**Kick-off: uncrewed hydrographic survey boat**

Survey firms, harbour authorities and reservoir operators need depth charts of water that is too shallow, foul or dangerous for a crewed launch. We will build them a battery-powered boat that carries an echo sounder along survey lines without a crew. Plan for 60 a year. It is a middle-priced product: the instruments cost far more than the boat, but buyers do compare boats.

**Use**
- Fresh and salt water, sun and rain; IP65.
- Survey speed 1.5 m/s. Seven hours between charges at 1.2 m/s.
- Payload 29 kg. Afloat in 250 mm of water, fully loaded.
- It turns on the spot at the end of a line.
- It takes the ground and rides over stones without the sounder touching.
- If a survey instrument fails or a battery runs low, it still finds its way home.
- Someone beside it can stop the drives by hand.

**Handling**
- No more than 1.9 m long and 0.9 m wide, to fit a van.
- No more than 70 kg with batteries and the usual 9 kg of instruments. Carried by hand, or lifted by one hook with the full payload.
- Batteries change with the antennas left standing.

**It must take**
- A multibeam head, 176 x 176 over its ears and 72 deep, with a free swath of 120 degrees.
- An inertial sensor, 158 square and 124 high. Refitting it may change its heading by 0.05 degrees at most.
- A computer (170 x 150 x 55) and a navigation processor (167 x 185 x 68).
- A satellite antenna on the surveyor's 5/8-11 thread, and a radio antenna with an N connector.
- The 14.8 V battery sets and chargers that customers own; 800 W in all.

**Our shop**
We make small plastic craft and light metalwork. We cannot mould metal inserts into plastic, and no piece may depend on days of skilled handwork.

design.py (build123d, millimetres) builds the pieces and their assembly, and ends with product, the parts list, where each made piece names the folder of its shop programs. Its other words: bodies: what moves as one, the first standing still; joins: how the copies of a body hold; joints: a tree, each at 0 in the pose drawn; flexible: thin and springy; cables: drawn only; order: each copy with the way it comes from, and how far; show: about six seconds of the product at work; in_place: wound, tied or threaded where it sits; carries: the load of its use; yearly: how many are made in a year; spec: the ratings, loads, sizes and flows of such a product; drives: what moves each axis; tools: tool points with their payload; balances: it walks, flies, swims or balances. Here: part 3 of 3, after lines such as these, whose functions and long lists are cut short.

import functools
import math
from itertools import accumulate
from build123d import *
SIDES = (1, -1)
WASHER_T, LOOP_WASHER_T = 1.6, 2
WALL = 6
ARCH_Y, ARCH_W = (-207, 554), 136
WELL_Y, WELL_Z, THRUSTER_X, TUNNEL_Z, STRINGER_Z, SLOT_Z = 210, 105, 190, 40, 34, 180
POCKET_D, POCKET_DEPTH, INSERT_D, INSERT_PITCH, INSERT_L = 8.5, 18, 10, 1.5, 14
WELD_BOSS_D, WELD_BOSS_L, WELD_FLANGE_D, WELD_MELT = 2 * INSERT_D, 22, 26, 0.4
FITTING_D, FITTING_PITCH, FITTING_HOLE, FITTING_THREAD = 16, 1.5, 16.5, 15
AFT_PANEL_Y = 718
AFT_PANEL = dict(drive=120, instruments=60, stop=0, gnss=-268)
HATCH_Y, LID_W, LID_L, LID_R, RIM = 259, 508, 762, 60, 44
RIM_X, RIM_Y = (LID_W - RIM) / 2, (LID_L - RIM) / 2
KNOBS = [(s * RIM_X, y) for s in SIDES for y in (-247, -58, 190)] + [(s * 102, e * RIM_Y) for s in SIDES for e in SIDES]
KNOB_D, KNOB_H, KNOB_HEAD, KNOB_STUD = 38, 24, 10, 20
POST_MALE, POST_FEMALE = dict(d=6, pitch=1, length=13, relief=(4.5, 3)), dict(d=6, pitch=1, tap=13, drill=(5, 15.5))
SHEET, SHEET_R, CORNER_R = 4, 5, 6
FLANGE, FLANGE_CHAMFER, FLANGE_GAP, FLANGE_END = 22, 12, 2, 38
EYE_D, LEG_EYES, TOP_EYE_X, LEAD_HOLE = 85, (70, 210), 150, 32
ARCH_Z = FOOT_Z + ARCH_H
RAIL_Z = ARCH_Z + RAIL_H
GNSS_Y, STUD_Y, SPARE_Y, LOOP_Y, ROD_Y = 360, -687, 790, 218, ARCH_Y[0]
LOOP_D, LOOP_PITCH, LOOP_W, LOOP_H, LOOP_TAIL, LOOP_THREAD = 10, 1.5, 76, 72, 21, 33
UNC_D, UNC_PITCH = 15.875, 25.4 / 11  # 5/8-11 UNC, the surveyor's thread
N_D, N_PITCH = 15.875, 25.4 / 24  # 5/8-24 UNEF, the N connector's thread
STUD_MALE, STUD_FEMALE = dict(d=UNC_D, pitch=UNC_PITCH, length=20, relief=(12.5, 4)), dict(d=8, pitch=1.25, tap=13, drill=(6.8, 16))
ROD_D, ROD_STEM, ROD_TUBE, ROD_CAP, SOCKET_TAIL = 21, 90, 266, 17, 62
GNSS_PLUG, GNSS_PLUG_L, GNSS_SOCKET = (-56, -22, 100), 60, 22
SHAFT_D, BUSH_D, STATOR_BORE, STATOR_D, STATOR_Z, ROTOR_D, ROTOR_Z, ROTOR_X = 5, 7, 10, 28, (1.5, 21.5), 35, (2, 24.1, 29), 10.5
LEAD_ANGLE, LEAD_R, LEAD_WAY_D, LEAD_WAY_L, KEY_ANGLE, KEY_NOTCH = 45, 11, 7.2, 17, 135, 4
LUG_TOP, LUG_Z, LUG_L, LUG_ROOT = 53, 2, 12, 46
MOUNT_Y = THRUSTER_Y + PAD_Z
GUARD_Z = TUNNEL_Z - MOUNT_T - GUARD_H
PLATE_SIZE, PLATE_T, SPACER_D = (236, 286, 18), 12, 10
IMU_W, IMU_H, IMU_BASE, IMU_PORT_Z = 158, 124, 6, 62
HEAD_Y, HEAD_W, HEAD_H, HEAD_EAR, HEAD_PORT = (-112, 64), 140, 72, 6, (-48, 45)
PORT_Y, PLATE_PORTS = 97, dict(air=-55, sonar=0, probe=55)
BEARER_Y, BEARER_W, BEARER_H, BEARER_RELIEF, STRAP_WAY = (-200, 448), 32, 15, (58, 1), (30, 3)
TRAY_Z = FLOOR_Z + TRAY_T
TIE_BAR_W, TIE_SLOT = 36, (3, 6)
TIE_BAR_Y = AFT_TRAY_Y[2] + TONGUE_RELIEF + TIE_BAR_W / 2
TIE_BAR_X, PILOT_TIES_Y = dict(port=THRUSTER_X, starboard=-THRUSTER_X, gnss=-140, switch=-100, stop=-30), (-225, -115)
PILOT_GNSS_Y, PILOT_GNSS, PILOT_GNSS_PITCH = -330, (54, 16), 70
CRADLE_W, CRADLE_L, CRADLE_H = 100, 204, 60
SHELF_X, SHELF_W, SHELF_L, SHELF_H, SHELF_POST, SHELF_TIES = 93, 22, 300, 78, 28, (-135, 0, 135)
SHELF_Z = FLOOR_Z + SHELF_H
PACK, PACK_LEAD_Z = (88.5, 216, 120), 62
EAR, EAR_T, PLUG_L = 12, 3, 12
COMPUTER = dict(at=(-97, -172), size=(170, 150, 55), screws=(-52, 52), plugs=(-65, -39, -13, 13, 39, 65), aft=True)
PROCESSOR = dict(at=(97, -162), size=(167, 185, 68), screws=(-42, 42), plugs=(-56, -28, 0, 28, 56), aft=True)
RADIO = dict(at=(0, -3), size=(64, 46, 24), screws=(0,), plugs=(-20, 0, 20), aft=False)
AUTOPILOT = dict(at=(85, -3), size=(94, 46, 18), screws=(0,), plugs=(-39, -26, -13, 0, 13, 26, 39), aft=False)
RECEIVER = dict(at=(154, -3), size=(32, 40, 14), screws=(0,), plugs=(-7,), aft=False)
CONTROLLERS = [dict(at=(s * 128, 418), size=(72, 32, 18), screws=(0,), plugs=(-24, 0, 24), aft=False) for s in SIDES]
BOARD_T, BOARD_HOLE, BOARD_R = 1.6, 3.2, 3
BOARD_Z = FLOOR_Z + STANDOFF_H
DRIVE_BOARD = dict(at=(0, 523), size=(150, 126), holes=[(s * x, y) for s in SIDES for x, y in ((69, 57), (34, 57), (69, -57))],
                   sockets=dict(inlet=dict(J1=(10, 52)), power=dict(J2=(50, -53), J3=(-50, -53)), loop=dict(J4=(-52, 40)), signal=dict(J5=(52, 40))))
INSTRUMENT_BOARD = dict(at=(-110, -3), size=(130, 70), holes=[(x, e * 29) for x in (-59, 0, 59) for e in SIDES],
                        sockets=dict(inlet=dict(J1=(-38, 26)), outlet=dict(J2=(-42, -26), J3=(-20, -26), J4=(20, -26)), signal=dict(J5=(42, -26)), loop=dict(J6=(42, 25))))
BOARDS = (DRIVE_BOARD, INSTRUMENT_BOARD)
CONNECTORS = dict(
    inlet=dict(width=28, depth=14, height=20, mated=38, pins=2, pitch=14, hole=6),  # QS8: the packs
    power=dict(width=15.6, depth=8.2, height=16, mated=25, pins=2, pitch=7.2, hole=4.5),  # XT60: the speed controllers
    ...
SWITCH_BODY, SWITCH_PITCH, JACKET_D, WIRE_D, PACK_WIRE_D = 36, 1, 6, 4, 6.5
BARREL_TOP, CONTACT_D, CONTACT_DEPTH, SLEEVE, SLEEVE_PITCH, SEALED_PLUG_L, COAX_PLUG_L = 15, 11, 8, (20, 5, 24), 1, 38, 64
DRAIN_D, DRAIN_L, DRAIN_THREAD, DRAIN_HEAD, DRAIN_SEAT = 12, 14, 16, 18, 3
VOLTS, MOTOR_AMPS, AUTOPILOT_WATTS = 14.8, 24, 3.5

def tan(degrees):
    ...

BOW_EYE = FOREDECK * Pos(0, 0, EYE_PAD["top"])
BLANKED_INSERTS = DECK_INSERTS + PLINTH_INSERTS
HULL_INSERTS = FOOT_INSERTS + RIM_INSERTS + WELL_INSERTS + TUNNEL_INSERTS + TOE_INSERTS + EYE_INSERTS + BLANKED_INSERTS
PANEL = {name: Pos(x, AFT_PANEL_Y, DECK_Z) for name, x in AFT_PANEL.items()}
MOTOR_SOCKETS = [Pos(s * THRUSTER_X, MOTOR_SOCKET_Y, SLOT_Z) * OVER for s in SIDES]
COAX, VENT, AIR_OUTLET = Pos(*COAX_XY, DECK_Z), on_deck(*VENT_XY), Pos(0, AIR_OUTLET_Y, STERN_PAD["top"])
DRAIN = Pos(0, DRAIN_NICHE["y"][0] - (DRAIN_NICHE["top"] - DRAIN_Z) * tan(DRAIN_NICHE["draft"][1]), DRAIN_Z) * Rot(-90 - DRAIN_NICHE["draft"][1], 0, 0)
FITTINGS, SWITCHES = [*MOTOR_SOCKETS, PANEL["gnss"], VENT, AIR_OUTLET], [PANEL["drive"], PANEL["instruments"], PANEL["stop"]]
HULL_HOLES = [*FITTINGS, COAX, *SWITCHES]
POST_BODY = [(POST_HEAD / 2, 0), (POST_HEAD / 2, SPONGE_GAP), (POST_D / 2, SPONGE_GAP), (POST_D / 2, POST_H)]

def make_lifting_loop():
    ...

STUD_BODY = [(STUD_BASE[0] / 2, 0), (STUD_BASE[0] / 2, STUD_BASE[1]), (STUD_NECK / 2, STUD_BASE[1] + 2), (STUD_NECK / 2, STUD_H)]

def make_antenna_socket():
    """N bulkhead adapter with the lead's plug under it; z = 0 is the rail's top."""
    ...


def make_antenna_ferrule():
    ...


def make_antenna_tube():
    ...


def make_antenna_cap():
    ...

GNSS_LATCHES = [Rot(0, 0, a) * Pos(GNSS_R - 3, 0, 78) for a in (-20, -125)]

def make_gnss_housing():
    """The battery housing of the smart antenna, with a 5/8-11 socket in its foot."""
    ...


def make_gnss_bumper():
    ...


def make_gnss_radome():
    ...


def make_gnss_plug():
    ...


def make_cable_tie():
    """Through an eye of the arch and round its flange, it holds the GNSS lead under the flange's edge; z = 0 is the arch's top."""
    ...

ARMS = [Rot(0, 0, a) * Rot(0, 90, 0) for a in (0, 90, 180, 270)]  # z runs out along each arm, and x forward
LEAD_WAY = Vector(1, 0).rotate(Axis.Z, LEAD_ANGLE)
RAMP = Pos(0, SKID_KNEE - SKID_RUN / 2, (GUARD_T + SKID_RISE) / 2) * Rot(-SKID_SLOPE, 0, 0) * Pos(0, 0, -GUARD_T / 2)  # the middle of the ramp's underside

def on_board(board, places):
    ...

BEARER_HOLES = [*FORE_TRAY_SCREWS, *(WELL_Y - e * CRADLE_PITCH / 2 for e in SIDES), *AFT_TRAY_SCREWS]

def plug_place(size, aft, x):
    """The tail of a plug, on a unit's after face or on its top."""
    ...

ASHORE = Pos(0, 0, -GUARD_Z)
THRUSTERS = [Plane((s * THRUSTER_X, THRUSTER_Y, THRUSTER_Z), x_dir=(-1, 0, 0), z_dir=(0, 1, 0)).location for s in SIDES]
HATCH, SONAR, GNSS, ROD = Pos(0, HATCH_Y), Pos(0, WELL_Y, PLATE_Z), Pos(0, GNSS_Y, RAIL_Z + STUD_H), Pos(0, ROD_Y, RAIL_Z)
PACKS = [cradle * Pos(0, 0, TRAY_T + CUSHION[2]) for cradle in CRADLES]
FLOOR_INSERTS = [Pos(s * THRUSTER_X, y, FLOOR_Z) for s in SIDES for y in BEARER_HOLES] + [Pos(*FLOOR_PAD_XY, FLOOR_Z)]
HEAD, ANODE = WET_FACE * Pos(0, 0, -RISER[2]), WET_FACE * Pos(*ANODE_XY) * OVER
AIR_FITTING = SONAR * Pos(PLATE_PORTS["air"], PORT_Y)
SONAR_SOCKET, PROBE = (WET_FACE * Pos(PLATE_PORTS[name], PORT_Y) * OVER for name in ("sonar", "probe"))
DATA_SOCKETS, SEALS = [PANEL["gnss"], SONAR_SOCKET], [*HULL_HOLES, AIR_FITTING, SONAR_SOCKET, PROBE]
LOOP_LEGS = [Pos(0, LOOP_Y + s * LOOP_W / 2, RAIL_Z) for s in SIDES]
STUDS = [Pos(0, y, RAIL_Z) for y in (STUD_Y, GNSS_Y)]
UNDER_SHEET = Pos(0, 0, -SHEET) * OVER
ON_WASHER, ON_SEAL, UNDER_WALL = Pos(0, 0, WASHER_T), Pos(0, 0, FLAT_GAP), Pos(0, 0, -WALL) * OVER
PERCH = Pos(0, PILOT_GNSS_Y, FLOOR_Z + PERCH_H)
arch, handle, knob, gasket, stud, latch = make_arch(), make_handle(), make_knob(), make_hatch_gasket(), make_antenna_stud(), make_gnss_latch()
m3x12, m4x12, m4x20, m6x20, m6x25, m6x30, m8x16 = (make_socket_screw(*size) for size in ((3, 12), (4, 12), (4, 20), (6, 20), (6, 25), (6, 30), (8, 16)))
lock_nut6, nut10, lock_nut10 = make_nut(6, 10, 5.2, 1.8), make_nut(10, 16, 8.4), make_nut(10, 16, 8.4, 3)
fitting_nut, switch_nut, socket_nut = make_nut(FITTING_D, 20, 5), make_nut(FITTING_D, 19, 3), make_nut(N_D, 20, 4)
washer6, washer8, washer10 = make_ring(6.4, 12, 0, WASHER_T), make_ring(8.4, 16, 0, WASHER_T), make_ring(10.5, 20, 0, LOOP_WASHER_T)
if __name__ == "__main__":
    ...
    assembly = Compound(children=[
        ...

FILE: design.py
        ASHORE * Pos(0, LOOP_Y, RAIL_Z) * make_lifting_loop(),  # Lifting loop-1
        *[ASHORE * place * nut10 for place in LOOP_LEGS],  # Loop nut
        *[ASHORE * place * UNDER_SHEET * washer10 for place in LOOP_LEGS],  # Loop washer
        *[ASHORE * place * UNDER_SHEET * Pos(0, 0, LOOP_WASHER_T) * lock_nut10 for place in LOOP_LEGS],  # Loop lock nut
        *[ASHORE * place * stud for place in STUDS],  # Antenna stud
        *[ASHORE * place * UNDER_SHEET * washer8 for place in STUDS],  # Stud washer
        *[ASHORE * place * UNDER_SHEET * ON_WASHER * m8x16 for place in STUDS],  # Stud screw
        ASHORE * ROD * make_antenna_socket(),  # Antenna socket-1
        ASHORE * ROD * socket_nut,  # Socket nut-1
        ASHORE * ROD * make_antenna_ferrule(),  # Antenna ferrule-1
        ASHORE * ROD * Pos(0, 0, ROD_STEM) * make_antenna_tube(),  # Rod antenna-1
        ASHORE * ROD * Pos(0, 0, ROD_STEM + ROD_TUBE) * make_antenna_cap(),  # Antenna cap-1
        ASHORE * GNSS * make_gnss_housing(),  # GNSS housing-1
        ASHORE * GNSS * make_gnss_bumper(),  # GNSS bumper-1
        ASHORE * GNSS * make_gnss_radome(),  # GNSS radome-1
        *[ASHORE * GNSS * place * latch for place in GNSS_LATCHES],  # GNSS latch
        ASHORE * GNSS * Pos(GNSS_PLUG) * make_gnss_plug(),  # GNSS plug-1
        ASHORE * Pos(-TOP_EYE_X, ARCH_Y[1], ARCH_Z) * make_cable_tie(),  # Cable tie-1
    ])


# ================================================================ harness
def lead(d, finish, *corners, bend=3.3):
    """A cable along straight runs between corners, which it rounds with a radius of so many diameters."""
    corners = [Vector(corner) + ASHORE.position for corner in corners]
    ways = [(b - a).normalized() for a, b in zip(corners, corners[1:])]
    points = [(corners[0], ways[0])]
    for corner, before, after in zip(corners[1:], ways, ways[1:]):
        setback = bend * d * tan(before.get_angle(after) / 2)
        points += [(corner - before * setback, before), (corner + after * setback, after)]
    points.append((corners[-1], ways[-1]))
    return {"d": d, "finish": finish, "through": [["hull", [round(v, 2) for v in point], [round(v, 4) for v in way]] for point, way in points]}


def pair(d, kind, *corners):
    """The red and the black wire of a supply lead, as far apart as its plug's pins: 12 AWG is 4 across, 8 AWG is 6.5."""
    apart = Vector(CONNECTORS[kind]["pitch"] / 2, 0)
    return [lead(d, finish, *(Vector(corner) + apart * s for corner in corners)) for s, finish in zip(SIDES, ("red plastic", "black plastic"))]


def plug(unit, k):
    return (Pos(*unit["at"], TRAY_Z) * plug_place(unit["size"], unit["aft"], unit["plugs"][k])).position


def jack(board, name):
    kind = next(kind for kind, places in board["sockets"].items() if name in places)
    return Vector(*on_board(board, [board["sockets"][kind][name]])[0], BOARD_Z + BOARD_T + CONNECTORS[kind]["mated"])


def pigtail(place):
    """Where the lead leaves a bulkhead socket, inside the hull."""
    return (place * ON_SEAL * Pos(0, 0, -FITTING_THREAD)).position


def boot(place, length=SEALED_PLUG_L):
    """Where the lead leaves the plug on a bulkhead socket."""
    return (place * ON_SEAL * Pos(0, 0, length)).position


def rise(point, z):
    """From an upright plug to the height z."""
    return [point, Vector(point.X, point.Y, z)]


def back_out(point, z, reach=28):
    """From a plug on an after face, aft and then up to the height z."""
    return [point, *rise(point + Vector(0, reach), z)]


def terminal(name, dx=0):
    return (PANEL[name] * ON_SEAL * Pos(dx, 0, -SWITCH_BODY)).position


def on_shelf(name, y):
    """A place in a lead's lane on a cradle's shelf."""
    x, d = LANES[name]
    return Vector(x, y, SHELF_Z + d / 2)


def through_bar(name, d, dx=0):
    """Aft through a lead's tie on the aft tray's bar."""
    return [Vector(TIE_BAR_X[name] + dx, TIE_BAR_Y + e * TIE_BAR_W / 2, TRAY_Z + d / 2) for e in SIDES[::-1]]


def pack_lead(k, *via):
    """It lies over all other leads, and leaves with its pack."""
    start, out = ((PACKS[k] * Pos(0, PACK[1] / 2 + y, PACK_LEAD_Z)).position for y in (4, 24))
    return pair(PACK_WIRE_D, "inlet", start, out, via, *rise(jack(BOARDS[k], "J1"), via[2])[::-1])


def motor_leads(k):
    """From the controller through its tie to the socket in the transom's slot; and from its plug through the mount's notch, through the tie on the duct and into the nose."""
    x, socket, clear = SIDES[k] * THRUSTER_X, MOTOR_SOCKETS[k], LUG_TOP + JACKET_D / 2
    along = [(THRUSTERS[k] * Pos(LEAD_WAY * r + Vector(0, 0, z))).position for r, z in ((clear, 62), (clear, -27), (LEAD_R, -27), (LEAD_R, STATOR_Z[0]))]
    return [lead(JACKET_D, BLACK, *rise(plug(CONTROLLERS[k], 2 - 2 * k), 114), *through_bar(("port", "starboard")[k], JACKET_D), (x, 754, 216), *rise(pigtail(socket), 216)[::-1]),
            lead(JACKET_D, BLACK, *rise(boot(socket), along[0].Z), *along)]


def stop_wire(dx, end, *via):
    """One of the two wires from the drive board through their tie to a switch."""
    return lead(WIRE_D / 2, "red plastic", *rise(jack(DRIVE_BOARD, "J4") + Vector(1.25 * dx, 0), 92), *through_bar("stop", WIRE_D / 2, 1.05 * dx), *via, *rise(end, 205)[::-1])


# The leads on the two shelves: (x, diameter)
LANES = dict(probe=(85, 4), pulse=(91, 3), gauges=(98, 4), port=(102, 3), gnss=(-85, 6), switch=(-91, 4), sonar=(-97, 6), starboard=(-102, 3))
BLACK, GREY, BLUE = "black rubber", "grey plastic", "blue plastic"
SONAR_PORT = (HEAD * Pos(HEAD_PORT[0], HEAD_Y[1] + PLUG_L, -HEAD_PORT[1])).position
IMU_PORT = (SONAR * Pos(0, -IMU_W / 2 - PLUG_L, IMU_PORT_Z)).position
PERCH_PORT = (PERCH * Pos(0, PILOT_GNSS[0] / 2 + PLUG_L, PILOT_GNSS[1] / 3)).position
GNSS_PORT = (GNSS * Pos(GNSS_PLUG) * Pos(0, 0, -GNSS_PLUG_L)).position
TIE_Y, TIE_Z = ARCH_Y[1] + (ARCH_W - SHEET) / 2, ARCH_Z - FLANGE - JACKET_D / 2


# ================================================================ product
def copies(name, first, last=None):
    """Name-first to Name-last, or the first so many."""
    return [f"{name}-{k}" for k in (range(first, last + 1) if last else range(1, first + 1))]


def made(folder, material, finish, **more):
    return {"folder": folder, "material": material, "finish": finish, **more}


def bought(name, finish, material, grams, *threads):
    return {"bought": name, "finish": finish, "material": material, "grams": grams, **({"threads": list(threads)} if threads else {})}


def stainless(name):
    return {"bought": name, "finish": "stainless steel", "material": "stainless steel 316"}

def thread(male, d, pitch, z0, z1, x=0, y=0):
    return {"male": male, "d": d, "pitch": pitch, "from": [x, y, z0], "to": [x, y, z1]}


def both_threads(body, male, female):
    shoulder = body[-1][1]
    return [thread(True, male["d"], male["pitch"], shoulder + male["relief"][1], shoulder + male["length"]), thread(False, female["d"], female["pitch"], 0, female["tap"])]


def put(names, way=(0, 0, 1), travel=400):
    return {"put": [names] if isinstance(names, str) else names, "from": list(way), "travel": travel}


def put_along(names, *moves):
    return {"put": [names] if isinstance(names, str) else names, "path": [list(move) for move in moves]}


def from_outside(name, places, first=1):
    """The copies at these places, each along its own axis; those of one direction go in one step."""
    ways = {}
    for k, place in enumerate(places, first):
        ways.setdefault(tuple(round(v, 6) for v in place.z_axis.direction), []).append(f"{name}-{k}")
    return [put(names, way, 200) for way, names in ways.items()]


def through_hatch(name, place, clear):
    """A piece that comes from inside the hull: it is lowered through the hatch, and moved to its place clear of the wall."""
    point = (place * Pos(0, 0, -clear)).position
    return put_along(name, point - place.position, Vector(0, HATCH_Y, 190) - point, (0, 0, 400))


ABOVE, BELOW, AHEAD, ASTERN = (0, 0, 1), (0, 0, -1), (0, -1, 0), (0, 1, 0)
UNDER_AFT_RIM = (0, 0, 90), (0, -60, 0), (0, 0, 330)
PROPELLERS = ("Left propeller-1", "Right propeller-1")
TIES = {"Duct-1": ["Lead tie-1"], "Duct-2": ["Lead tie-2"], "Fore tray-1": copies("Wire tie", 2), "Aft tray-1": copies("Lead tie", 3, 5) + copies("Wire tie", 3, 4),
        "Battery cradle-1": copies("Port loom tie", len(SHELF_TIES)), "Battery cradle-2": copies("Starboard loom tie", len(SHELF_TIES))}


def tie_down(*held):
    return {"put": [name for piece in held for name in TIES[piece]], "in_place": "tied"}


def thruster_steps(k):
    """One thruster with its mount, built on the bench. The stator comes with its lead and plug: the lead is laid into the open slits of base, nose cone and mount."""
    def own(name, each=1):
        return copies(name, k * each + 1, (k + 1) * each)

    def way(turn):
        return (THRUSTERS[k] * turn).z_axis.direction

    motor = [
        put(own("Stator base")), put(own("Nose insert", 2), AHEAD, 30), put(own("Stator"), ASTERN, 40), put(own("Bush", 2)[0], ASTERN, 30),
        put(own("Bush", 2)[1], AHEAD, 30), put(own("Rotor"), ASTERN, 60), put(own("Collar"), AHEAD, 30), put(own("Set screw"), way(Rot(0, 0, KEY_ANGLE) * Rot(0, 90, 0)), 50),
        put(PROPELLERS[k], ASTERN, 50), put(own("Propeller screw", 2), ASTERN, 20), put(own("Nose cone"), AHEAD, 30), put(own("Nose screw", 2), AHEAD, 40),
    ]
    thruster = [
        put(own("Duct")), put(own("Pad insert", 4), ABOVE, 20), {"group": f"motor {k + 1}", "steps": motor}, put(f"@motor {k + 1}", AHEAD, 80),
        *(put(screw, way(arm), 30) for screw, arm in zip(own("Arm screw", 4), ARMS)), tie_down(*own("Duct")), put(own("Thruster mount"), ABOVE, 20), put(own("Pad screw", 4), ABOVE, 30),
    ]
    return [{"group": f"thruster {k + 1}", "steps": thruster}, put(f"@thruster {k + 1}", BELOW, 150), put(own("Thruster guard"), BELOW, 150), put(own("Mount screw", 4) + own("Skid screw", 2), BELOW, 150)]


def connectors(board, half):
    """The copies of a board's sockets, or of their plugs."""
    names = []
    for kind, places in board["sockets"].items():
        before = sum(len(other["sockets"].get(kind, ())) for other in BOARDS[:BOARDS.index(board)])
        names += copies(f"{kind.title()} {half}", before + 1, before + len(places))
    return names


def tray_steps(tray, units, nuts, name, board, posts):
    """One tray with its units, its board and its leads, built on the bench. nuts and posts: the first and last of their copies."""
    return [
        put(tray), put(copies("Clinch nut", *nuts), BELOW, 20), put(copies("Standoff", *posts), BELOW, 30), put(units, ABOVE, 100), put(copies("Unit screw", *nuts), ABOVE, 100),
        {"group": name, "steps": [put(f"{name}-1"), put(connectors(board, "socket"), ABOVE, 20)]}, put(f"@{name}", ABOVE, 100), put(copies("Board screw", *posts), ABOVE, 100),
        put(connectors(board, "plug"), ABOVE, 100), tie_down(tray),
    ]


def bearer_steps(k):
    """One bearer gets its inserts on the bench, and is welded in through the hatch."""
    inserts = copies("Floor insert", k * len(BEARER_HOLES) + 1, (k + 1) * len(BEARER_HOLES))
    return [{"group": f"bearer {k + 1}", "steps": [put(f"Floor bearer-{k + 1}"), put(inserts, ABOVE, 30)]},
            put_along(f"@bearer {k + 1}", (0, 0, 60), (0, HATCH_Y - sum(BEARER_Y) / 2, 0), (0, 0, 300))]


def floor_pad_steps():
    """The pad gets the last floor insert on the bench, and is welded in under the hatch's after rim."""
    return [{"group": "floor pad", "steps": [put("Floor pad-1"), put(f"Floor insert-{len(FLOOR_INSERTS)}", ABOVE, 30)]}, put_along("@floor pad", *UNDER_AFT_RIM)]


def cradle_steps(k):
    """One cradle gets its lining and its straps on the bench, and is slid in under the hatch's rim."""
    cushions = copies("Cushion", 2 * k + 1, 2 * k + 2) + copies("Cushion", 2 * k + 5, 2 * k + 6) + copies("Stop pad", 4 * k + 1, 4 * k + 4)
    straps = {"put": copies("Battery strap", 2 * k + 1, 2 * k + 2), "in_place": "threaded"}
    return [{"group": f"cradle {k + 1}", "steps": [put(f"Battery cradle-{k + 1}"), put(cushions, ABOVE, CRADLE_H), straps]},
            put_along(f"@cradle {k + 1}", (0, 0, 90), (-60 * SIDES[k], 0, 0), (0, 0, 300))]


YELLOW, COAT, NYLON = "#f5d311 plastic", "#2b303a paint", "black plastic"
FITTING, SWITCH_BUSH = (thread(True, FITTING_D, pitch, 0, -FITTING_THREAD) for pitch in (FITTING_PITCH, SWITCH_PITCH))
MOTOR = "flooded brushless outrunner motor 28 x 20, 12 slots, 14 magnets, 16 V 24 A 390 W"
GNSS_UNIT = "GNSS RTK smart antenna 12 V 4 W, 190 x 187, with its lead"
ROD_UNIT = "omnidirectional antenna 2.4 GHz 8 dBi, N plug"
RECEIVER_UNIT = "two-way radio control receiver 868 MHz 5 V 0.5 W, with telemetry and whip"
INSERT = "self-tapping threaded insert M6 x 14, for plastics"
N_SOCKET = "N bulkhead adapter 50 ohm, with nut and lead"
N_PAIR = "sealed N bulkhead connector pair 50 ohm, with two flats, nut and pigtail"
MOTOR_PAIR = "bulkhead connector pair, 3 poles 30 A, M16 x 1.5 with two flats, IP68, with pigtail"
DATA_PAIR = "bulkhead connector pair, 12 poles 1.5 A, M16 x 1.5 with two flats, IP68, with pigtail"
SPIN_WELD = f"countersunk flange {WELD_FLANGE_D}, {WELD_MELT} a side oversize to melt"
DRAIN_UNIT = f"spin-weld transom drain, {SPIN_WELD}, with screw plug M12 x 1.5 and seal"
BOARD_PAIRS = dict(inlet=("QS8 anti-spark connector pair, 110 A continuous", NYLON, 17), power=("XT60 connector pair, 30 A continuous", "yellow plastic", 4),
                   outlet=("JST VH latching connector pair, 2 ways, 10 A", "white plastic", 1),
                   loop=("JST XA latching connector pair, 2 ways, 3 A", "white plastic", 0.3), signal=("JST XA latching connector pair, 4 ways, 3 A", "white plastic", 0.5))
INSERT_THREADS = thread(False, 6, 1, 0, -INSERT_L), thread(True, INSERT_D, -INSERT_PITCH, 0, -INSERT_L)
BARREL, BARREL_SLEEVE = thread(True, FITTING_D, SLEEVE_PITCH, 4, BARREL_TOP), thread(False, FITTING_D, SLEEVE_PITCH, SLEEVE[1], BARREL_TOP)

product = {
    "name": "Uncrewed hydrographic survey boat",
    "yearly": 60,
    "pieces": {
        "Hull": made("hull", "HDPE", YELLOW),
        "Lid": made("lid", "HDPE", YELLOW),
        "Hatch frame": made("hatch_frame", "HDPE", YELLOW),
        # All that is "foam" is closed-cell EPDM sponge
        "Hatch gasket": made("hatch_gasket", "foam", "black foam"),
        "Hatch post": made("hatch_post", "stainless steel 316", "stainless steel", threads=both_threads(POST_BODY, POST_MALE, POST_FEMALE)),
        "Arch": made("arch", "aluminium 5052-H32", COAT),
        "Rail": made("rail", "aluminium 5052-H32", COAT),
        "Lifting loop": made("lifting_loop", "stainless steel 316", "stainless steel", threads=[thread(True, LOOP_D, LOOP_PITCH, -LOOP_TAIL, LOOP_THREAD - LOOP_TAIL, y=s * LOOP_W / 2) for s in SIDES]),
        "Antenna stud": made("antenna_stud", "stainless steel 316", "stainless steel", threads=both_threads(STUD_BODY, STUD_MALE, STUD_FEMALE)),
        "Sonar plate": made("sonar_plate", "aluminium 6061-T6", "anodised aluminium"),
        "Sonar gasket": made("sonar_gasket", "foam", "black foam"),
        "Sonar riser": made("sonar_riser", "acetal (POM)", NYLON),
        "Duct": made("duct", "PA12", NYLON),
        "Stator base": made("stator_base", "PA12", NYLON),
        "Nose cone": made("nose_cone", "PA12", NYLON),
        "Left propeller": made("left_propeller", "PA12", BLUE),
        "Right propeller": made("right_propeller", "PA12", BLUE),
        "Collar": made("collar", "stainless steel 316", "stainless steel"),
        "Thruster mount": made("thruster_mount", "acetal (POM)", NYLON),
        "Thruster guard": made("thruster_guard", "stainless steel 316", "stainless steel"),
        "Floor bearer": made("floor_bearer", "HDPE", YELLOW),
        "Floor pad": made("floor_pad", "HDPE", YELLOW),
        "Fore tray": made("fore_tray", "aluminium 5052-H32", "aluminium"),
        "Aft tray": made("aft_tray", "aluminium 5052-H32", "aluminium"),
        "Battery cradle": made("battery_cradle", "aluminium 5052-H32", "aluminium"),
        "Cushion": made("cushion", "foam", "black foam"),
        "Stop pad": made("stop_pad", "foam", "black foam"),
        "Drive board": made("drive_board", "FR4", "green"),
        "Instrument board": made("instrument_board", "FR4", "green"),

        "Stator": bought(MOTOR, "copper", "copper", 70),
        "Rotor": bought(MOTOR, "stainless steel", "stainless steel 316", 85, *(thread(False, 3, 0.5, ROTOR_Z[2], ROTOR_Z[1], x=s * ROTOR_X) for s in SIDES)),
        "Bush": bought("flanged plastic plain bearing 5 x 7 x 5, for use under water", "white plastic", "acetal (POM)", 0.3),
        "Speed controller": bought("reversible sensorless speed controller 7-26 V 30 A, potted", "blue paint", "aluminium 6063-T6", 75),
        "Battery pack": bought("lithium polymer battery 4S2P 14.8 V 60 Ah, with 100 A protection board, thermistor and 8 AWG leads", "#3a4a66 plastic", "PVC", 4700),
        "Battery strap": {**bought("hook-and-loop strap 25 mm with buckle", "black fabric", "webbing", 15), "flexible": True},
        "Computer": bought("fanless industrial computer 9-36 V 20 W, with a PoE port", "dark grey paint", "aluminium 6063-T6", 1500),
        "Navigation processor": bought("inertial navigation processor 10-34 V 35 W", "grey paint", "aluminium 6063-T6", 2500),
        "Inertial sensor": bought("inertial measurement unit 158 x 158 x 124", "grey paint", "aluminium 6061-T6", 2500),
        "Sonar head": bought("multibeam echo sounder head 337 kHz, PoE 25 W", NYLON, "acetal (POM)", 2600),
        "Velocity probe": bought("sound velocity probe 5 V 0.3 W, M16 x 1.5, with lead", "grey plastic", "acetal (POM)", 90, FITTING),
        "Data radio": bought("data radio 2.4 GHz 9-30 V 5 W", "white plastic", "ABS", 110),
        "Autopilot": bought("autopilot 5 V 2.5 W, with two supply inputs, compass and failsafe", "#d9601c plastic", "ABS", 75),
        "Autopilot GNSS receiver": bought("GNSS receiver with patch antenna and compass, 5 V 0.5 W, with lead", NYLON, "ABS", 45),
        "Control receiver": bought(RECEIVER_UNIT, NYLON, "ABS", 18),
        "Receiver antenna": bought(RECEIVER_UNIT, NYLON, "ABS", 25),
        **{f"{kind.title()} {half}": bought(name, finish, "PA6", grams) for kind, (name, finish, grams) in BOARD_PAIRS.items() for half in ("socket", "plug")},
        "GNSS housing": bought(GNSS_UNIT, "#cfe0c4 plastic", "PC", 900, thread(False, UNC_D, UNC_PITCH, 0, GNSS_SOCKET)),
        "GNSS bumper": bought(GNSS_UNIT, "black rubber", "TPU", 110),
        "GNSS radome": bought(GNSS_UNIT, "white plastic", "ASA", 300),
        "GNSS latch": bought(GNSS_UNIT, NYLON, "PC", 3),
        "GNSS plug": bought(GNSS_UNIT, "#c2506a plastic", "PA6", 25),
        "Rod antenna": bought(ROD_UNIT, "white plastic", "glass fibre", 90),
        "Antenna cap": bought(ROD_UNIT, GREY, "ASA", 4),
        "Antenna ferrule": bought(ROD_UNIT, "nickel", "brass C360", 70, thread(False, N_D, N_PITCH, 5, 16)),
        "Antenna socket": bought(N_SOCKET, "nickel", "brass C360", 85, thread(True, N_D, N_PITCH, 15, -SHEET)),
        "Socket nut": bought(N_SOCKET, "nickel", "brass C360", 5, thread(False, N_D, N_PITCH, 0, 4)),
        "Coax socket": bought(N_PAIR, "nickel", "brass C360", 35, thread(True, N_D, N_PITCH, 0, -FITTING_THREAD), thread(True, N_D, N_PITCH, 4, BARREL_TOP)),
        "Coax plug": bought(N_PAIR, "nickel", "brass C360", 40, thread(False, N_D, N_PITCH, SLEEVE[1], BARREL_TOP)),
        "Coax nut": bought(N_PAIR, "nickel", "brass C360", 5, thread(False, N_D, N_PITCH, 0, 4)),
        "Motor socket": bought(MOTOR_PAIR, NYLON, "PA6-GF30", 15, FITTING, BARREL),
        "Motor plug": bought(MOTOR_PAIR, NYLON, "PA6-GF30", 15, BARREL_SLEEVE),
        "Data socket": bought(DATA_PAIR, NYLON, "PA6-GF30", 12, FITTING, BARREL),
        "Data plug": bought(DATA_PAIR, NYLON, "PA6-GF30", 12, BARREL_SLEEVE),
        "Switch": bought("rotary selector switch 24 V 3 A, 16 mm with two flats, IP67", NYLON, "PA6", 20, SWITCH_BUSH),
        "Stop button": bought("latching emergency stop button 24 V 3 A, 16 mm with two flats, IP67", "red plastic", "PA6", 25, SWITCH_BUSH),
        "Switch nut": bought("panel nut M16 x 1", "nickel", "brass C360", 3, thread(False, FITTING_D, SWITCH_PITCH, 0, 3)),
        "Vent": bought("membrane vent M16 x 1.5, IP68", NYLON, "PA6", 5, FITTING),
        "Drain socket": bought(DRAIN_UNIT, YELLOW, "HDPE", 4, thread(False, DRAIN_D, FITTING_PITCH, DRAIN_SEAT, -DRAIN_L)),
        "Drain plug": bought(DRAIN_UNIT, NYLON, "PA6", 3, thread(True, DRAIN_D, FITTING_PITCH, 0, -DRAIN_THREAD)),
        "Drain seal": bought(DRAIN_UNIT, "black rubber", "rubber EPDM", 0.3),
        "Air fitting": bought("push-in fitting M16 x 1.5 for tube 8", NYLON, "acetal (POM)", 8, FITTING),
        "Air outlet": bought("push-in bulkhead fitting M16 x 1.5 for tube 8, with cowl", NYLON, "acetal (POM)", 10, FITTING),
        "Air tube": {**bought("polyurethane tube 8 x 6", BLUE, "TPU", 16), "flexible": True},
        "Anode": bought("zinc button anode 24 x 12", "zinc", "zinc", 34),
        "Fitting nut": bought("lock nut M16 x 1.5 for cable glands", NYLON, "PA6", 2, thread(False, FITTING_D, FITTING_PITCH, 0, 5)),
        "Fitting seal": bought("flat sealing ring 16 x 20 x 2", "black rubber", "rubber EPDM", 0.3),
        "Spacer": bought("spacer 6.4 x 10 x 5", "stainless steel", "stainless steel 316", 1.8),
        **{f"{kind} tie": {**bought("cable tie 4.8 mm, weatherproof", NYLON, "PA6", 1), "flexible": True} for kind in ("Cable", "Lead", "Wire", "Port loom", "Starboard loom")},
        "Knob": bought("star knob 38 with stainless stud M6 x 20", NYLON, "PA6-GF30", 20, thread(True, 6, 1, 0, -KNOB_STUD)),
        "Handle": bought("bridge handle 126 long, holes 102 apart", NYLON, "PA6-GF30", 60),
        "Bow eye": bought("diamond pad eye for four screws M6", "stainless steel", "stainless steel 316", 55),
        "Weld boss": bought(f"spin-weld blind boss 20 x 22 for an M6 insert, {SPIN_WELD}", YELLOW, "HDPE", 5.9),
        "Hull insert": bought(INSERT, "stainless steel", "stainless steel 316", 5, *INSERT_THREADS),
        "Floor insert": bought(INSERT, "stainless steel", "stainless steel 316", 5, *INSERT_THREADS),

        "Nose insert": {"bought": "INSERT M3x5"},
        "Pad insert": {"bought": "INSERT M3x5"},
        "Clinch nut": {"bought": "CLINCH M4"},
        "Standoff": {"bought": "STANDOFF M3x10"},
        "Dowel": stainless("ISO2338 4x12"),
        "Set screw": stainless("ISO4026 M3x4"),
        "Nose screw": stainless("ISO4762 M3x12"),
        "Instrument screw": stainless("ISO4762 M4x12"),
        "Head screw": stainless("ISO4762 M4x20"),
        "Mount screw": stainless("ISO4762 M6x20"),
        "Rail bolt": stainless("ISO4762 M6x20"),
        "Plate screw": stainless("ISO4762 M6x30"),
        "Foot screw": stainless("ISO4762 M6x25"),
        "Stud screw": stainless("ISO4762 M8x16"),
        "Propeller screw": stainless("ISO7380 M3x8"),
        "Board screw": stainless("ISO7380 M3x8"),
        "Unit screw": stainless("ISO7380 M4x8"),
        "Tray screw": stainless("ISO7380 M6x12"),
        "Eye screw": stainless("ISO7380 M6x12"),
        "Skid screw": stainless("ISO7380 M6x12"),
        "Blanking screw": stainless("ISO7380 M6x12"),
        "Pad screw": stainless("ISO10642 M3x12"),
        "Arm screw": stainless("TAPPING 2.9x9.5"),
        "Loop nut": stainless("ISO4032 M10"),
        "Loop lock nut": stainless("ISO7040 M10"),
        "Loop washer": stainless("ISO7089 M10"),
        "Lock nut": stainless("ISO7040 M6"),
        "Washer": stainless("ISO7089 M6"),
        "Deck washer": stainless("ISO7089 M6"),
        "Stud washer": stainless("ISO7089 M8"),
    },
    "bodies": {
        "hull": ["Hull-1"],
        "port propeller": [PROPELLERS[0], "Rotor-1", "Collar-1", "Set screw-1", *copies("Propeller screw", 1, 2)],
        "starboard propeller": [PROPELLERS[1], "Rotor-2", "Collar-2", "Set screw-2", *copies("Propeller screw", 3, 4)],
    },
    "joins": [
        # The hull's inserts cut their thread in bosses that are spin-welded in from outside, instead of being moulded in
        *([name, "Hull-1", "weld"] for name in copies("Weld boss", len(HULL_INSERTS))),
        ["Drain socket-1", "Hull-1", "weld"],
        # The bearers are levelled in a jig and hot-gas welded along both edges
        *([name, "Hull-1", "weld"] for name in copies("Floor bearer", 2)),
        # The same jig places the floor pad, which is hot-gas welded round its foot
        ["Floor pad-1", "Hull-1", "weld"],
        ["Hatch gasket-2", "Hatch frame-1", "press"],
        # The fittings' collets and O-rings grip the air tube; they are left off
        ["Air tube-1", "Air fitting-1", "press"], ["Air tube-1", "Air outlet-1", "press"],
        # The thrusters' brass inserts are knurled and melted in
        *([name, f"Duct-{k // 4 + 1}", "press"] for k, name in enumerate(copies("Pad insert", 8))),
        *([name, f"Stator base-{k // 2 + 1}", "press"] for piece in ("Nose insert", "Bush") for k, name in enumerate(copies(piece, 4))),
        *([f"Stator-{k}", f"Stator base-{k}", "glue"] for k in (1, 2)),
        # The dowels are m6 in H7, a light tap fit, and the sensor shuts them in
        *([name, "Sonar plate-1", "press"] for name in copies("Dowel", 2)),
        # Clinch nuts and standoffs are clinched: the sheet flows into their undercut
        *([name, "Fore tray-1", "press"] for name in copies("Clinch nut", 16) + copies("Standoff", 7, 12)),
        *([name, "Aft tray-1", "press"] for name in copies("Clinch nut", 17, 20) + copies("Standoff", 6)),
        *([name, "Drive board-1", "solder"] for name in connectors(DRIVE_BOARD, "socket")),
        *([name, "Instrument board-1", "solder"] for name in connectors(INSTRUMENT_BOARD, "socket")),
        *([name, f"Battery cradle-{k // 2 % 2 + 1}", "glue"] for k, name in enumerate(copies("Cushion", 8))),
        *([name, f"Battery cradle-{k // 4 + 1}", "glue"] for k, name in enumerate(copies("Stop pad", 8))),
        *([f"Battery strap-{2 * k + a}", held, "tie"] for k in (0, 1) for a in (1, 2) for held in (f"Battery cradle-{k + 1}", f"Battery pack-{k + 1}")),
        ["Cable tie-1", "Arch-2", "tie"],
        *([name, held, "tie"] for held, names in TIES.items() for name in names),
    ],
    "joints": [
        {"name": f"{side} propeller", "type": "hinge", "on": "hull", "moves": f"{side} propeller", "at": list((ASHORE * place).position), "axis": list(ASTERN)}
        for side, place in zip(("port", "starboard"), THRUSTERS)
    ],
    # Direct drive. At 3,500 rpm a propeller takes 0.48 N m and gives 50 to 58 N; 1.5 m/s needs about 2,250 rpm and 0.17 N m.
    "drives": [{"joint": f"{side} propeller", "by": [f"Stator-{k}", f"Rotor-{k}"], "rated": 0.4, "peak": 0.5, "speed": 21000, "brake": False} for k, side in ((1, "port"), (2, "starboard"))],
    "tools": [{"on": "Sonar plate-1", "at": list((ASHORE * SONAR).position), "payload_kg": 29}],
    "balances": True,  # it swims, and is drawn level; ashore it settles by 4 degrees onto its two skids and its forefoot, with the sonar head 40 clear of the ground
    # Each rail has one pack of 890 Wh, so that no two are ever plugged together: 8 hours for the instruments, and for the drives 8 hours at 1.3 m/s or 5.5 at 1.5 m/s.
    # The packs are charged ashore.
    # Drive rail: pack 1, 14.8 V, 49 A at full throttle, by 8 AWG to J1 of the drive board (110 A), and through its 80 A main fuse, which so carries 61 %, and its shunts to
    #   a 30 A fuse, a 30 A relay, J2 and controller 1, then motor socket 1 and the port motor's three-core lead (24 A; back EMF, no encoder, no brake);
    #   a 30 A fuse, a 30 A relay, J3 and controller 2, then motor socket 2 and the starboard motor's lead.
    #   The relays' coils (0.15 A) are fed from J4 through the stop button and switch 1 in series: either cuts both drives.
    #   J5 gives the autopilot this pack's volts and amps, and a second 5 V supply as long as the drives are on.
    # Instrument rail: pack 2, 14.8 V, 7 A, to J1 of the instrument board, through a 10 A fuse and a relay that switch 2 works (J6), to three like 5 A outlets:
    #   J2: the computer, which feeds the sonar head over its Ethernet lead, and the velocity probe (3 A);
    #   J3: the navigation processor, which feeds the inertial sensor and the GNSS antenna, and gives the sonar head its time pulse (2.7 A); J4: the data radio (0.4 A).
    #   J5 gives the autopilot this pack's volts, and 5 V 0.7 A.
    # The autopilot runs on either supply, feeds its own GNSS receiver and the two-way control receiver, and sends its pulses to both controllers.
    #   It so turns for home, and reports where it is, when either pack runs low or the instruments fail.
    # Leads that pass the packs are tied on the cradles' shelves, under and inboard of the packs' way out; those to the stern are tied on the aft tray's bar.
    "cables": [
        *pack_lead(0, 170, 385, 152), *pack_lead(1, -175, 55, 140),
        *pair(WIRE_D, "power", *rise(jack(DRIVE_BOARD, "J2"), 107), *rise(plug(CONTROLLERS[0], 0), 107)[::-1]),
        *pair(WIRE_D, "power", *rise(jack(DRIVE_BOARD, "J3"), 107), *rise(plug(CONTROLLERS[1], 2), 107)[::-1]),
        *motor_leads(0), *motor_leads(1),
        # The stop loop, and the instruments' switch
        stop_wire(-1, terminal("stop", -3), (-35, 690, 205)), stop_wire(1, terminal("drive", 3)),
        lead(2, "red plastic", *rise(terminal("stop", 3), 205), (AFT_PANEL["instruments"], AFT_PANEL_Y + 15, 205), *rise(terminal("drive", -3), 205)[::-1]),
        lead(4, GREY, *rise(jack(INSTRUMENT_BOARD, "J6"), SHELF_Z + 2), on_shelf("switch", 42), on_shelf("switch", 440), *through_bar("switch", WIRE_D), *rise(terminal("instruments"), 190)[::-1]),
        # The instruments' supplies, two cores in one jacket
        lead(4, BLACK, *rise(jack(INSTRUMENT_BOARD, "J2"), plug(COMPUTER, 0).Z), plug(COMPUTER, 0)),
        lead(4, BLACK, *rise(jack(INSTRUMENT_BOARD, "J3"), 145), *back_out(plug(PROCESSOR, 0), 145)[::-1]),
        lead(4, BLACK, *rise(jack(INSTRUMENT_BOARD, "J4"), 111), *rise(plug(RADIO, 0), 111)[::-1]),
        # The autopilot's leads: instrument board, computer, its own GNSS receiver, starboard controller, drive board, port controller, control receiver
        lead(3, BLACK, *rise(jack(INSTRUMENT_BOARD, "J5"), 121), *rise(plug(AUTOPILOT, 0), 121)[::-1]),
        lead(4, GREY, *back_out(plug(COMPUTER, 5), 133), *rise(plug(AUTOPILOT, 1), 133)[::-1]),
        lead(4, BLACK, PERCH_PORT, *rise(PERCH_PORT + Vector(0, 29), TRAY_Z + 2), (0, -80, TRAY_Z + 2), (0, -50, 102), (72, -32, 102), *rise(plug(AUTOPILOT, 2), 102)[::-1]),
        lead(3, GREY, *rise(plug(AUTOPILOT, 3), 146), (40, 40, 146), (-102, 36, 146), on_shelf("starboard", 62), on_shelf("starboard", 370), *rise(plug(CONTROLLERS[1], 1), SHELF_Z)[::-1]),
        lead(4, BLACK, *rise(plug(AUTOPILOT, 4), SHELF_Z + 2), on_shelf("gauges", 370), *rise(jack(DRIVE_BOARD, "J5"), 112)[::-1]),
        lead(3, GREY, *rise(plug(AUTOPILOT, 5), SHELF_Z + 1.5), on_shelf("port", 50), on_shelf("port", 370), *rise(plug(CONTROLLERS[0], 1), SHELF_Z)[::-1]),
        lead(3, GREY, *rise(plug(AUTOPILOT, 6), 103), *rise(plug(RECEIVER, 0), 103)[::-1]),
        # The survey data: sonar head and its time pulse, velocity probe, data radio, navigation processor, inertial sensor
        lead(JACKET_D, BLUE, *rise(boot(SONAR_SOCKET), 23), (SONAR_PORT.X, WELL_Y + PORT_Y, SONAR_PORT.Z), SONAR_PORT),
        lead(JACKET_D, BLUE, *rise(pigtail(SONAR_SOCKET) + Vector(-2, 0), 147), (-97, 262, 147), on_shelf("sonar", 225), on_shelf("sonar", 20), *back_out(plug(COMPUTER, 2), 125, 42)[-2::-1]),
        lead(3, GREY, *rise(pigtail(SONAR_SOCKET) + Vector(4, 0), SHELF_Z + 1.5), (50, 330, SHELF_Z + 1.5), on_shelf("pulse", 305), on_shelf("pulse", 50), (100, 20, 150), *back_out(plug(PROCESSOR, 4), 150)[::-1]),
        lead(4, GREY, *rise(pigtail(PROBE), SHELF_Z + 2), on_shelf("probe", 270), on_shelf("probe", 62), (80, 35, 182), (-20, 25, 182), *back_out(plug(COMPUTER, 4), 182)[::-1]),
        lead(4, BLUE, *back_out(plug(COMPUTER, 1), 171), *rise(plug(RADIO, 1), 171)[::-1]),
        lead(4, BLUE, *back_out(plug(COMPUTER, 3), 158), *back_out(plug(PROCESSOR, 1), 158)[::-1]),
        lead(JACKET_D, BLUE, IMU_PORT, IMU_PORT + Vector(0, -35), *back_out(plug(PROCESSOR, 3), IMU_PORT.Z, 36)[::-1]),
        # The antennas' leads, inside and outside
        lead(JACKET_D, BLACK, *rise(plug(RADIO, 2), 200), *rise(pigtail(COAX), 200)[::-1], bend=7),
        lead(JACKET_D, BLACK, *rise(boot(COAX, COAX_PLUG_L), 378), (-75, ROD_Y, 378), (0, ROD_Y, 420), (0, ROD_Y, RAIL_Z - SOCKET_TAIL), bend=7),
        lead(JACKET_D, BLACK, *rise(GNSS_PORT, TIE_Z), (GNSS_PORT.X, TIE_Y, TIE_Z), (-200, TIE_Y, TIE_Z), *rise(boot(PANEL["gnss"]), 400)[::-1]),
        lead(JACKET_D, BLACK, *rise(pigtail(PANEL["gnss"]), 200), (-160, 680, 180), *through_bar("gnss", JACKET_D)[::-1], on_shelf("gnss", 500), on_shelf("gnss", 55), (10, 22, SHELF_Z + 3),
             (60, 8, 157), *back_out(plug(PROCESSOR, 2), 157, 30)[::-1]),
    ],
    "order": [
        put("Hull-1"),
        *from_outside("Weld boss", HULL_INSERTS), *from_outside("Drain socket", [DRAIN]), *from_outside("Hull insert", HULL_INSERTS), *bearer_steps(0), *bearer_steps(1), *floor_pad_steps(),
        *from_outside("Fitting seal", HULL_HOLES), *from_outside("Deck washer", BLANKED_INSERTS), *from_outside("Blanking screw", BLANKED_INSERTS),
        put(["Data socket-1", "Coax socket-1", "Switch-1", "Switch-2", "Stop button-1", "Air outlet-1", "Bow eye-1"], ABOVE, 120),
        *from_outside("Motor socket", MOTOR_SOCKETS), *from_outside("Vent", [VENT]),
        *(through_hatch(f"Fitting nut-{k}", place * Pos(0, 0, -WALL), 26 if place is AIR_OUTLET else 12) for k, place in enumerate(FITTINGS, 1)),
        through_hatch("Coax nut-1", COAX * Pos(0, 0, -WALL), 12),
        *(through_hatch(f"Switch nut-{k}", place * Pos(0, 0, -WALL), 34) for k, place in enumerate(SWITCHES, 1)),
        *from_outside("Drain seal", [DRAIN]), *from_outside("Drain plug", [DRAIN]),
        put(copies("Eye screw", 4), BOW_EYE.z_axis.direction, 100),
        {"group": "fore tray", "steps": tray_steps("Fore tray-1", ["Computer-1", "Navigation processor-1", "Data radio-1", "Autopilot-1", "Control receiver-1", "Receiver antenna-1",
                                                                   "Autopilot GNSS receiver-1"], (1, 16), "Instrument board", INSTRUMENT_BOARD, (7, 12))},
        put_along("@fore tray", (0, 0, 82), (0, 305, 0), (0, 0, 300)),
        {"group": "aft tray", "steps": tray_steps("Aft tray-1", copies("Speed controller", 2), (17, 20), "Drive board", DRIVE_BOARD, (1, 6))},
        put_along("@aft tray", (0, 0, 90), (0, -60, 0), (0, 0, 300)),
        *cradle_steps(0), *cradle_steps(1),
        put(copies("Tray screw", len(FLOOR_INSERTS) - 1)), put_along(f"Tray screw-{len(FLOOR_INSERTS)}", *UNDER_AFT_RIM),
        {"group": "sonar", "steps": [
            put("Sonar plate-1"), put(copies("Dowel", 2), ABOVE, 20), *from_outside("Fitting seal", SEALS[len(HULL_HOLES):], len(HULL_HOLES) + 1),
            put("Air fitting-1", ABOVE, 30), put(["Data socket-2", "Velocity probe-1", "Anode-1", *copies("Sonar riser", 2)], BELOW, 30), put("Instrument screw-5", BELOW, 90),
            put("Inertial sensor-1", ABOVE, 40), put(copies("Instrument screw", 4), ABOVE, 140),
            put("Sonar head-1", BELOW, 60), put(copies("Head screw", 4) + ["Data plug-2"], BELOW, 90), put("Sonar gasket-1", ABOVE, 140), put(copies("Spacer", 10), ABOVE, 140)]},
        put("@sonar", BELOW, 250), put(copies("Washer", 10), BELOW, 120), put(copies("Plate screw", 10), BELOW, 130),
        {"put": ["Air tube-1"], "in_place": "threaded"}, tie_down("Battery cradle-1", "Battery cradle-2"),
        *thruster_steps(0), *thruster_steps(1), put_along(copies("Motor plug", 2), (0, 0, -15), (0, 100, 0)),
        put("Hatch gasket-1", ABOVE, 60), put("Hatch frame-1", ABOVE, 60), put(copies("Hatch post", len(KNOBS)), ABOVE, 60), put("Hatch gasket-2", ABOVE, 60),
        {"group": "rail", "steps": [
            put("Rail-1"),
            {"group": "loop", "steps": [put("Lifting loop-1"), put(copies("Loop nut", 2), BELOW, 30)]}, put("@loop", ABOVE, 40),
            put(copies("Loop washer", 2), BELOW, 40), put(copies("Loop lock nut", 2), BELOW, 40),
            put(copies("Antenna stud", 2), ABOVE, 80), put(copies("Stud washer", 2), BELOW, 40), put(copies("Stud screw", 2), BELOW, 50),
            put("Antenna socket-1", BELOW, 60), put("Socket nut-1", ABOVE, 80),
            put(copies("Arch", 2), BELOW, 60), put(copies("Rail bolt", 8), ABOVE, 120), put(copies("Washer", 11, 18), BELOW, 290), put(copies("Lock nut", 8), BELOW, 290)]},
        put("@rail", ABOVE, 200), put(copies("Handle", 4)), put(copies("Foot screw", 8)),
        put(["Antenna ferrule-1", "Rod antenna-1", "Antenna cap-1"], ABOVE, 100),
        put(["GNSS housing-1", "GNSS bumper-1", "GNSS radome-1", *copies("GNSS latch", 2), "GNSS plug-1"]),
        put("Data plug-1"), put_along("Coax plug-1", (0, 0, 20), (0, -700, 0)), {"put": ["Cable tie-1"], "in_place": "tied"},
        # As before every outing, with arches and rail in place: the packs go into their opened straps, and the lid comes in from astern, clear of its gasket
        *(put_along(f"Battery pack-{k}", (0, 0, 100), (-35 * s, 0, 0), (0, 0, 800)) for k, s in enumerate(SIDES, 1)),
        put_along("Lid-1", (0, 0, 30), (0, 1000, 0)),
        *(put_along(f"Knob-{k}", (0, 0, KNOB_STUD + 4), (0, 300, 0) if y == RIM_Y else (math.copysign(400, x), 0, 0)) for k, (x, y) in enumerate(KNOBS, 1)),
    ],
    "show": [
        {"move": {"port propeller": 1440, "starboard propeller": -1440}, "seconds": 2, "steady": True},
        {"move": {"port propeller": 2160, "starboard propeller": -720}, "seconds": 1.2, "steady": True},
        {"move": {"port propeller": 3600, "starboard propeller": -2160}, "seconds": 2, "steady": True},
        {"move": {"port propeller": 3240, "starboard propeller": -1800}, "seconds": 0.8},
    ],
    "carries": [{"on": ["Sonar plate-1"], "newtons": 285}],  # the whole payload, though plate, trays and rail share it
    "spec": {
        "size": [790, 1680, None], "grams": 63400, "volts": VOLTS, "watts": 800, "ip": 65,
        # The well's air leaves by the tube
        "flows": [{"of": "air", "bar": 0.01, "in": list((ASHORE * AIR_FITTING * Pos(0, 0, -PLATE_T + 2)).position), "out": list((ASHORE * AIR_OUTLET * Pos(0, 0, 15)).position), "bore": 5}],
        # The loop lifts the empty boat, its batteries and the full payload
        # A stone under the middle of one skid's ramp: half as much again as the whole boat weighs
        "loads": [{"on": "Lifting loop-1", "newtons": 820, "way": list(ABOVE)}, {"on": "Handle-1", "newtons": 250, "way": list(ABOVE)},
                  {"on": "Thruster guard-1", "newtons": 950, "way": list(RAMP.z_axis.direction), "at": list((ASHORE * Pos(THRUSTER_X, MOUNT_Y, GUARD_Z) * RAMP).position)}],
    },
}
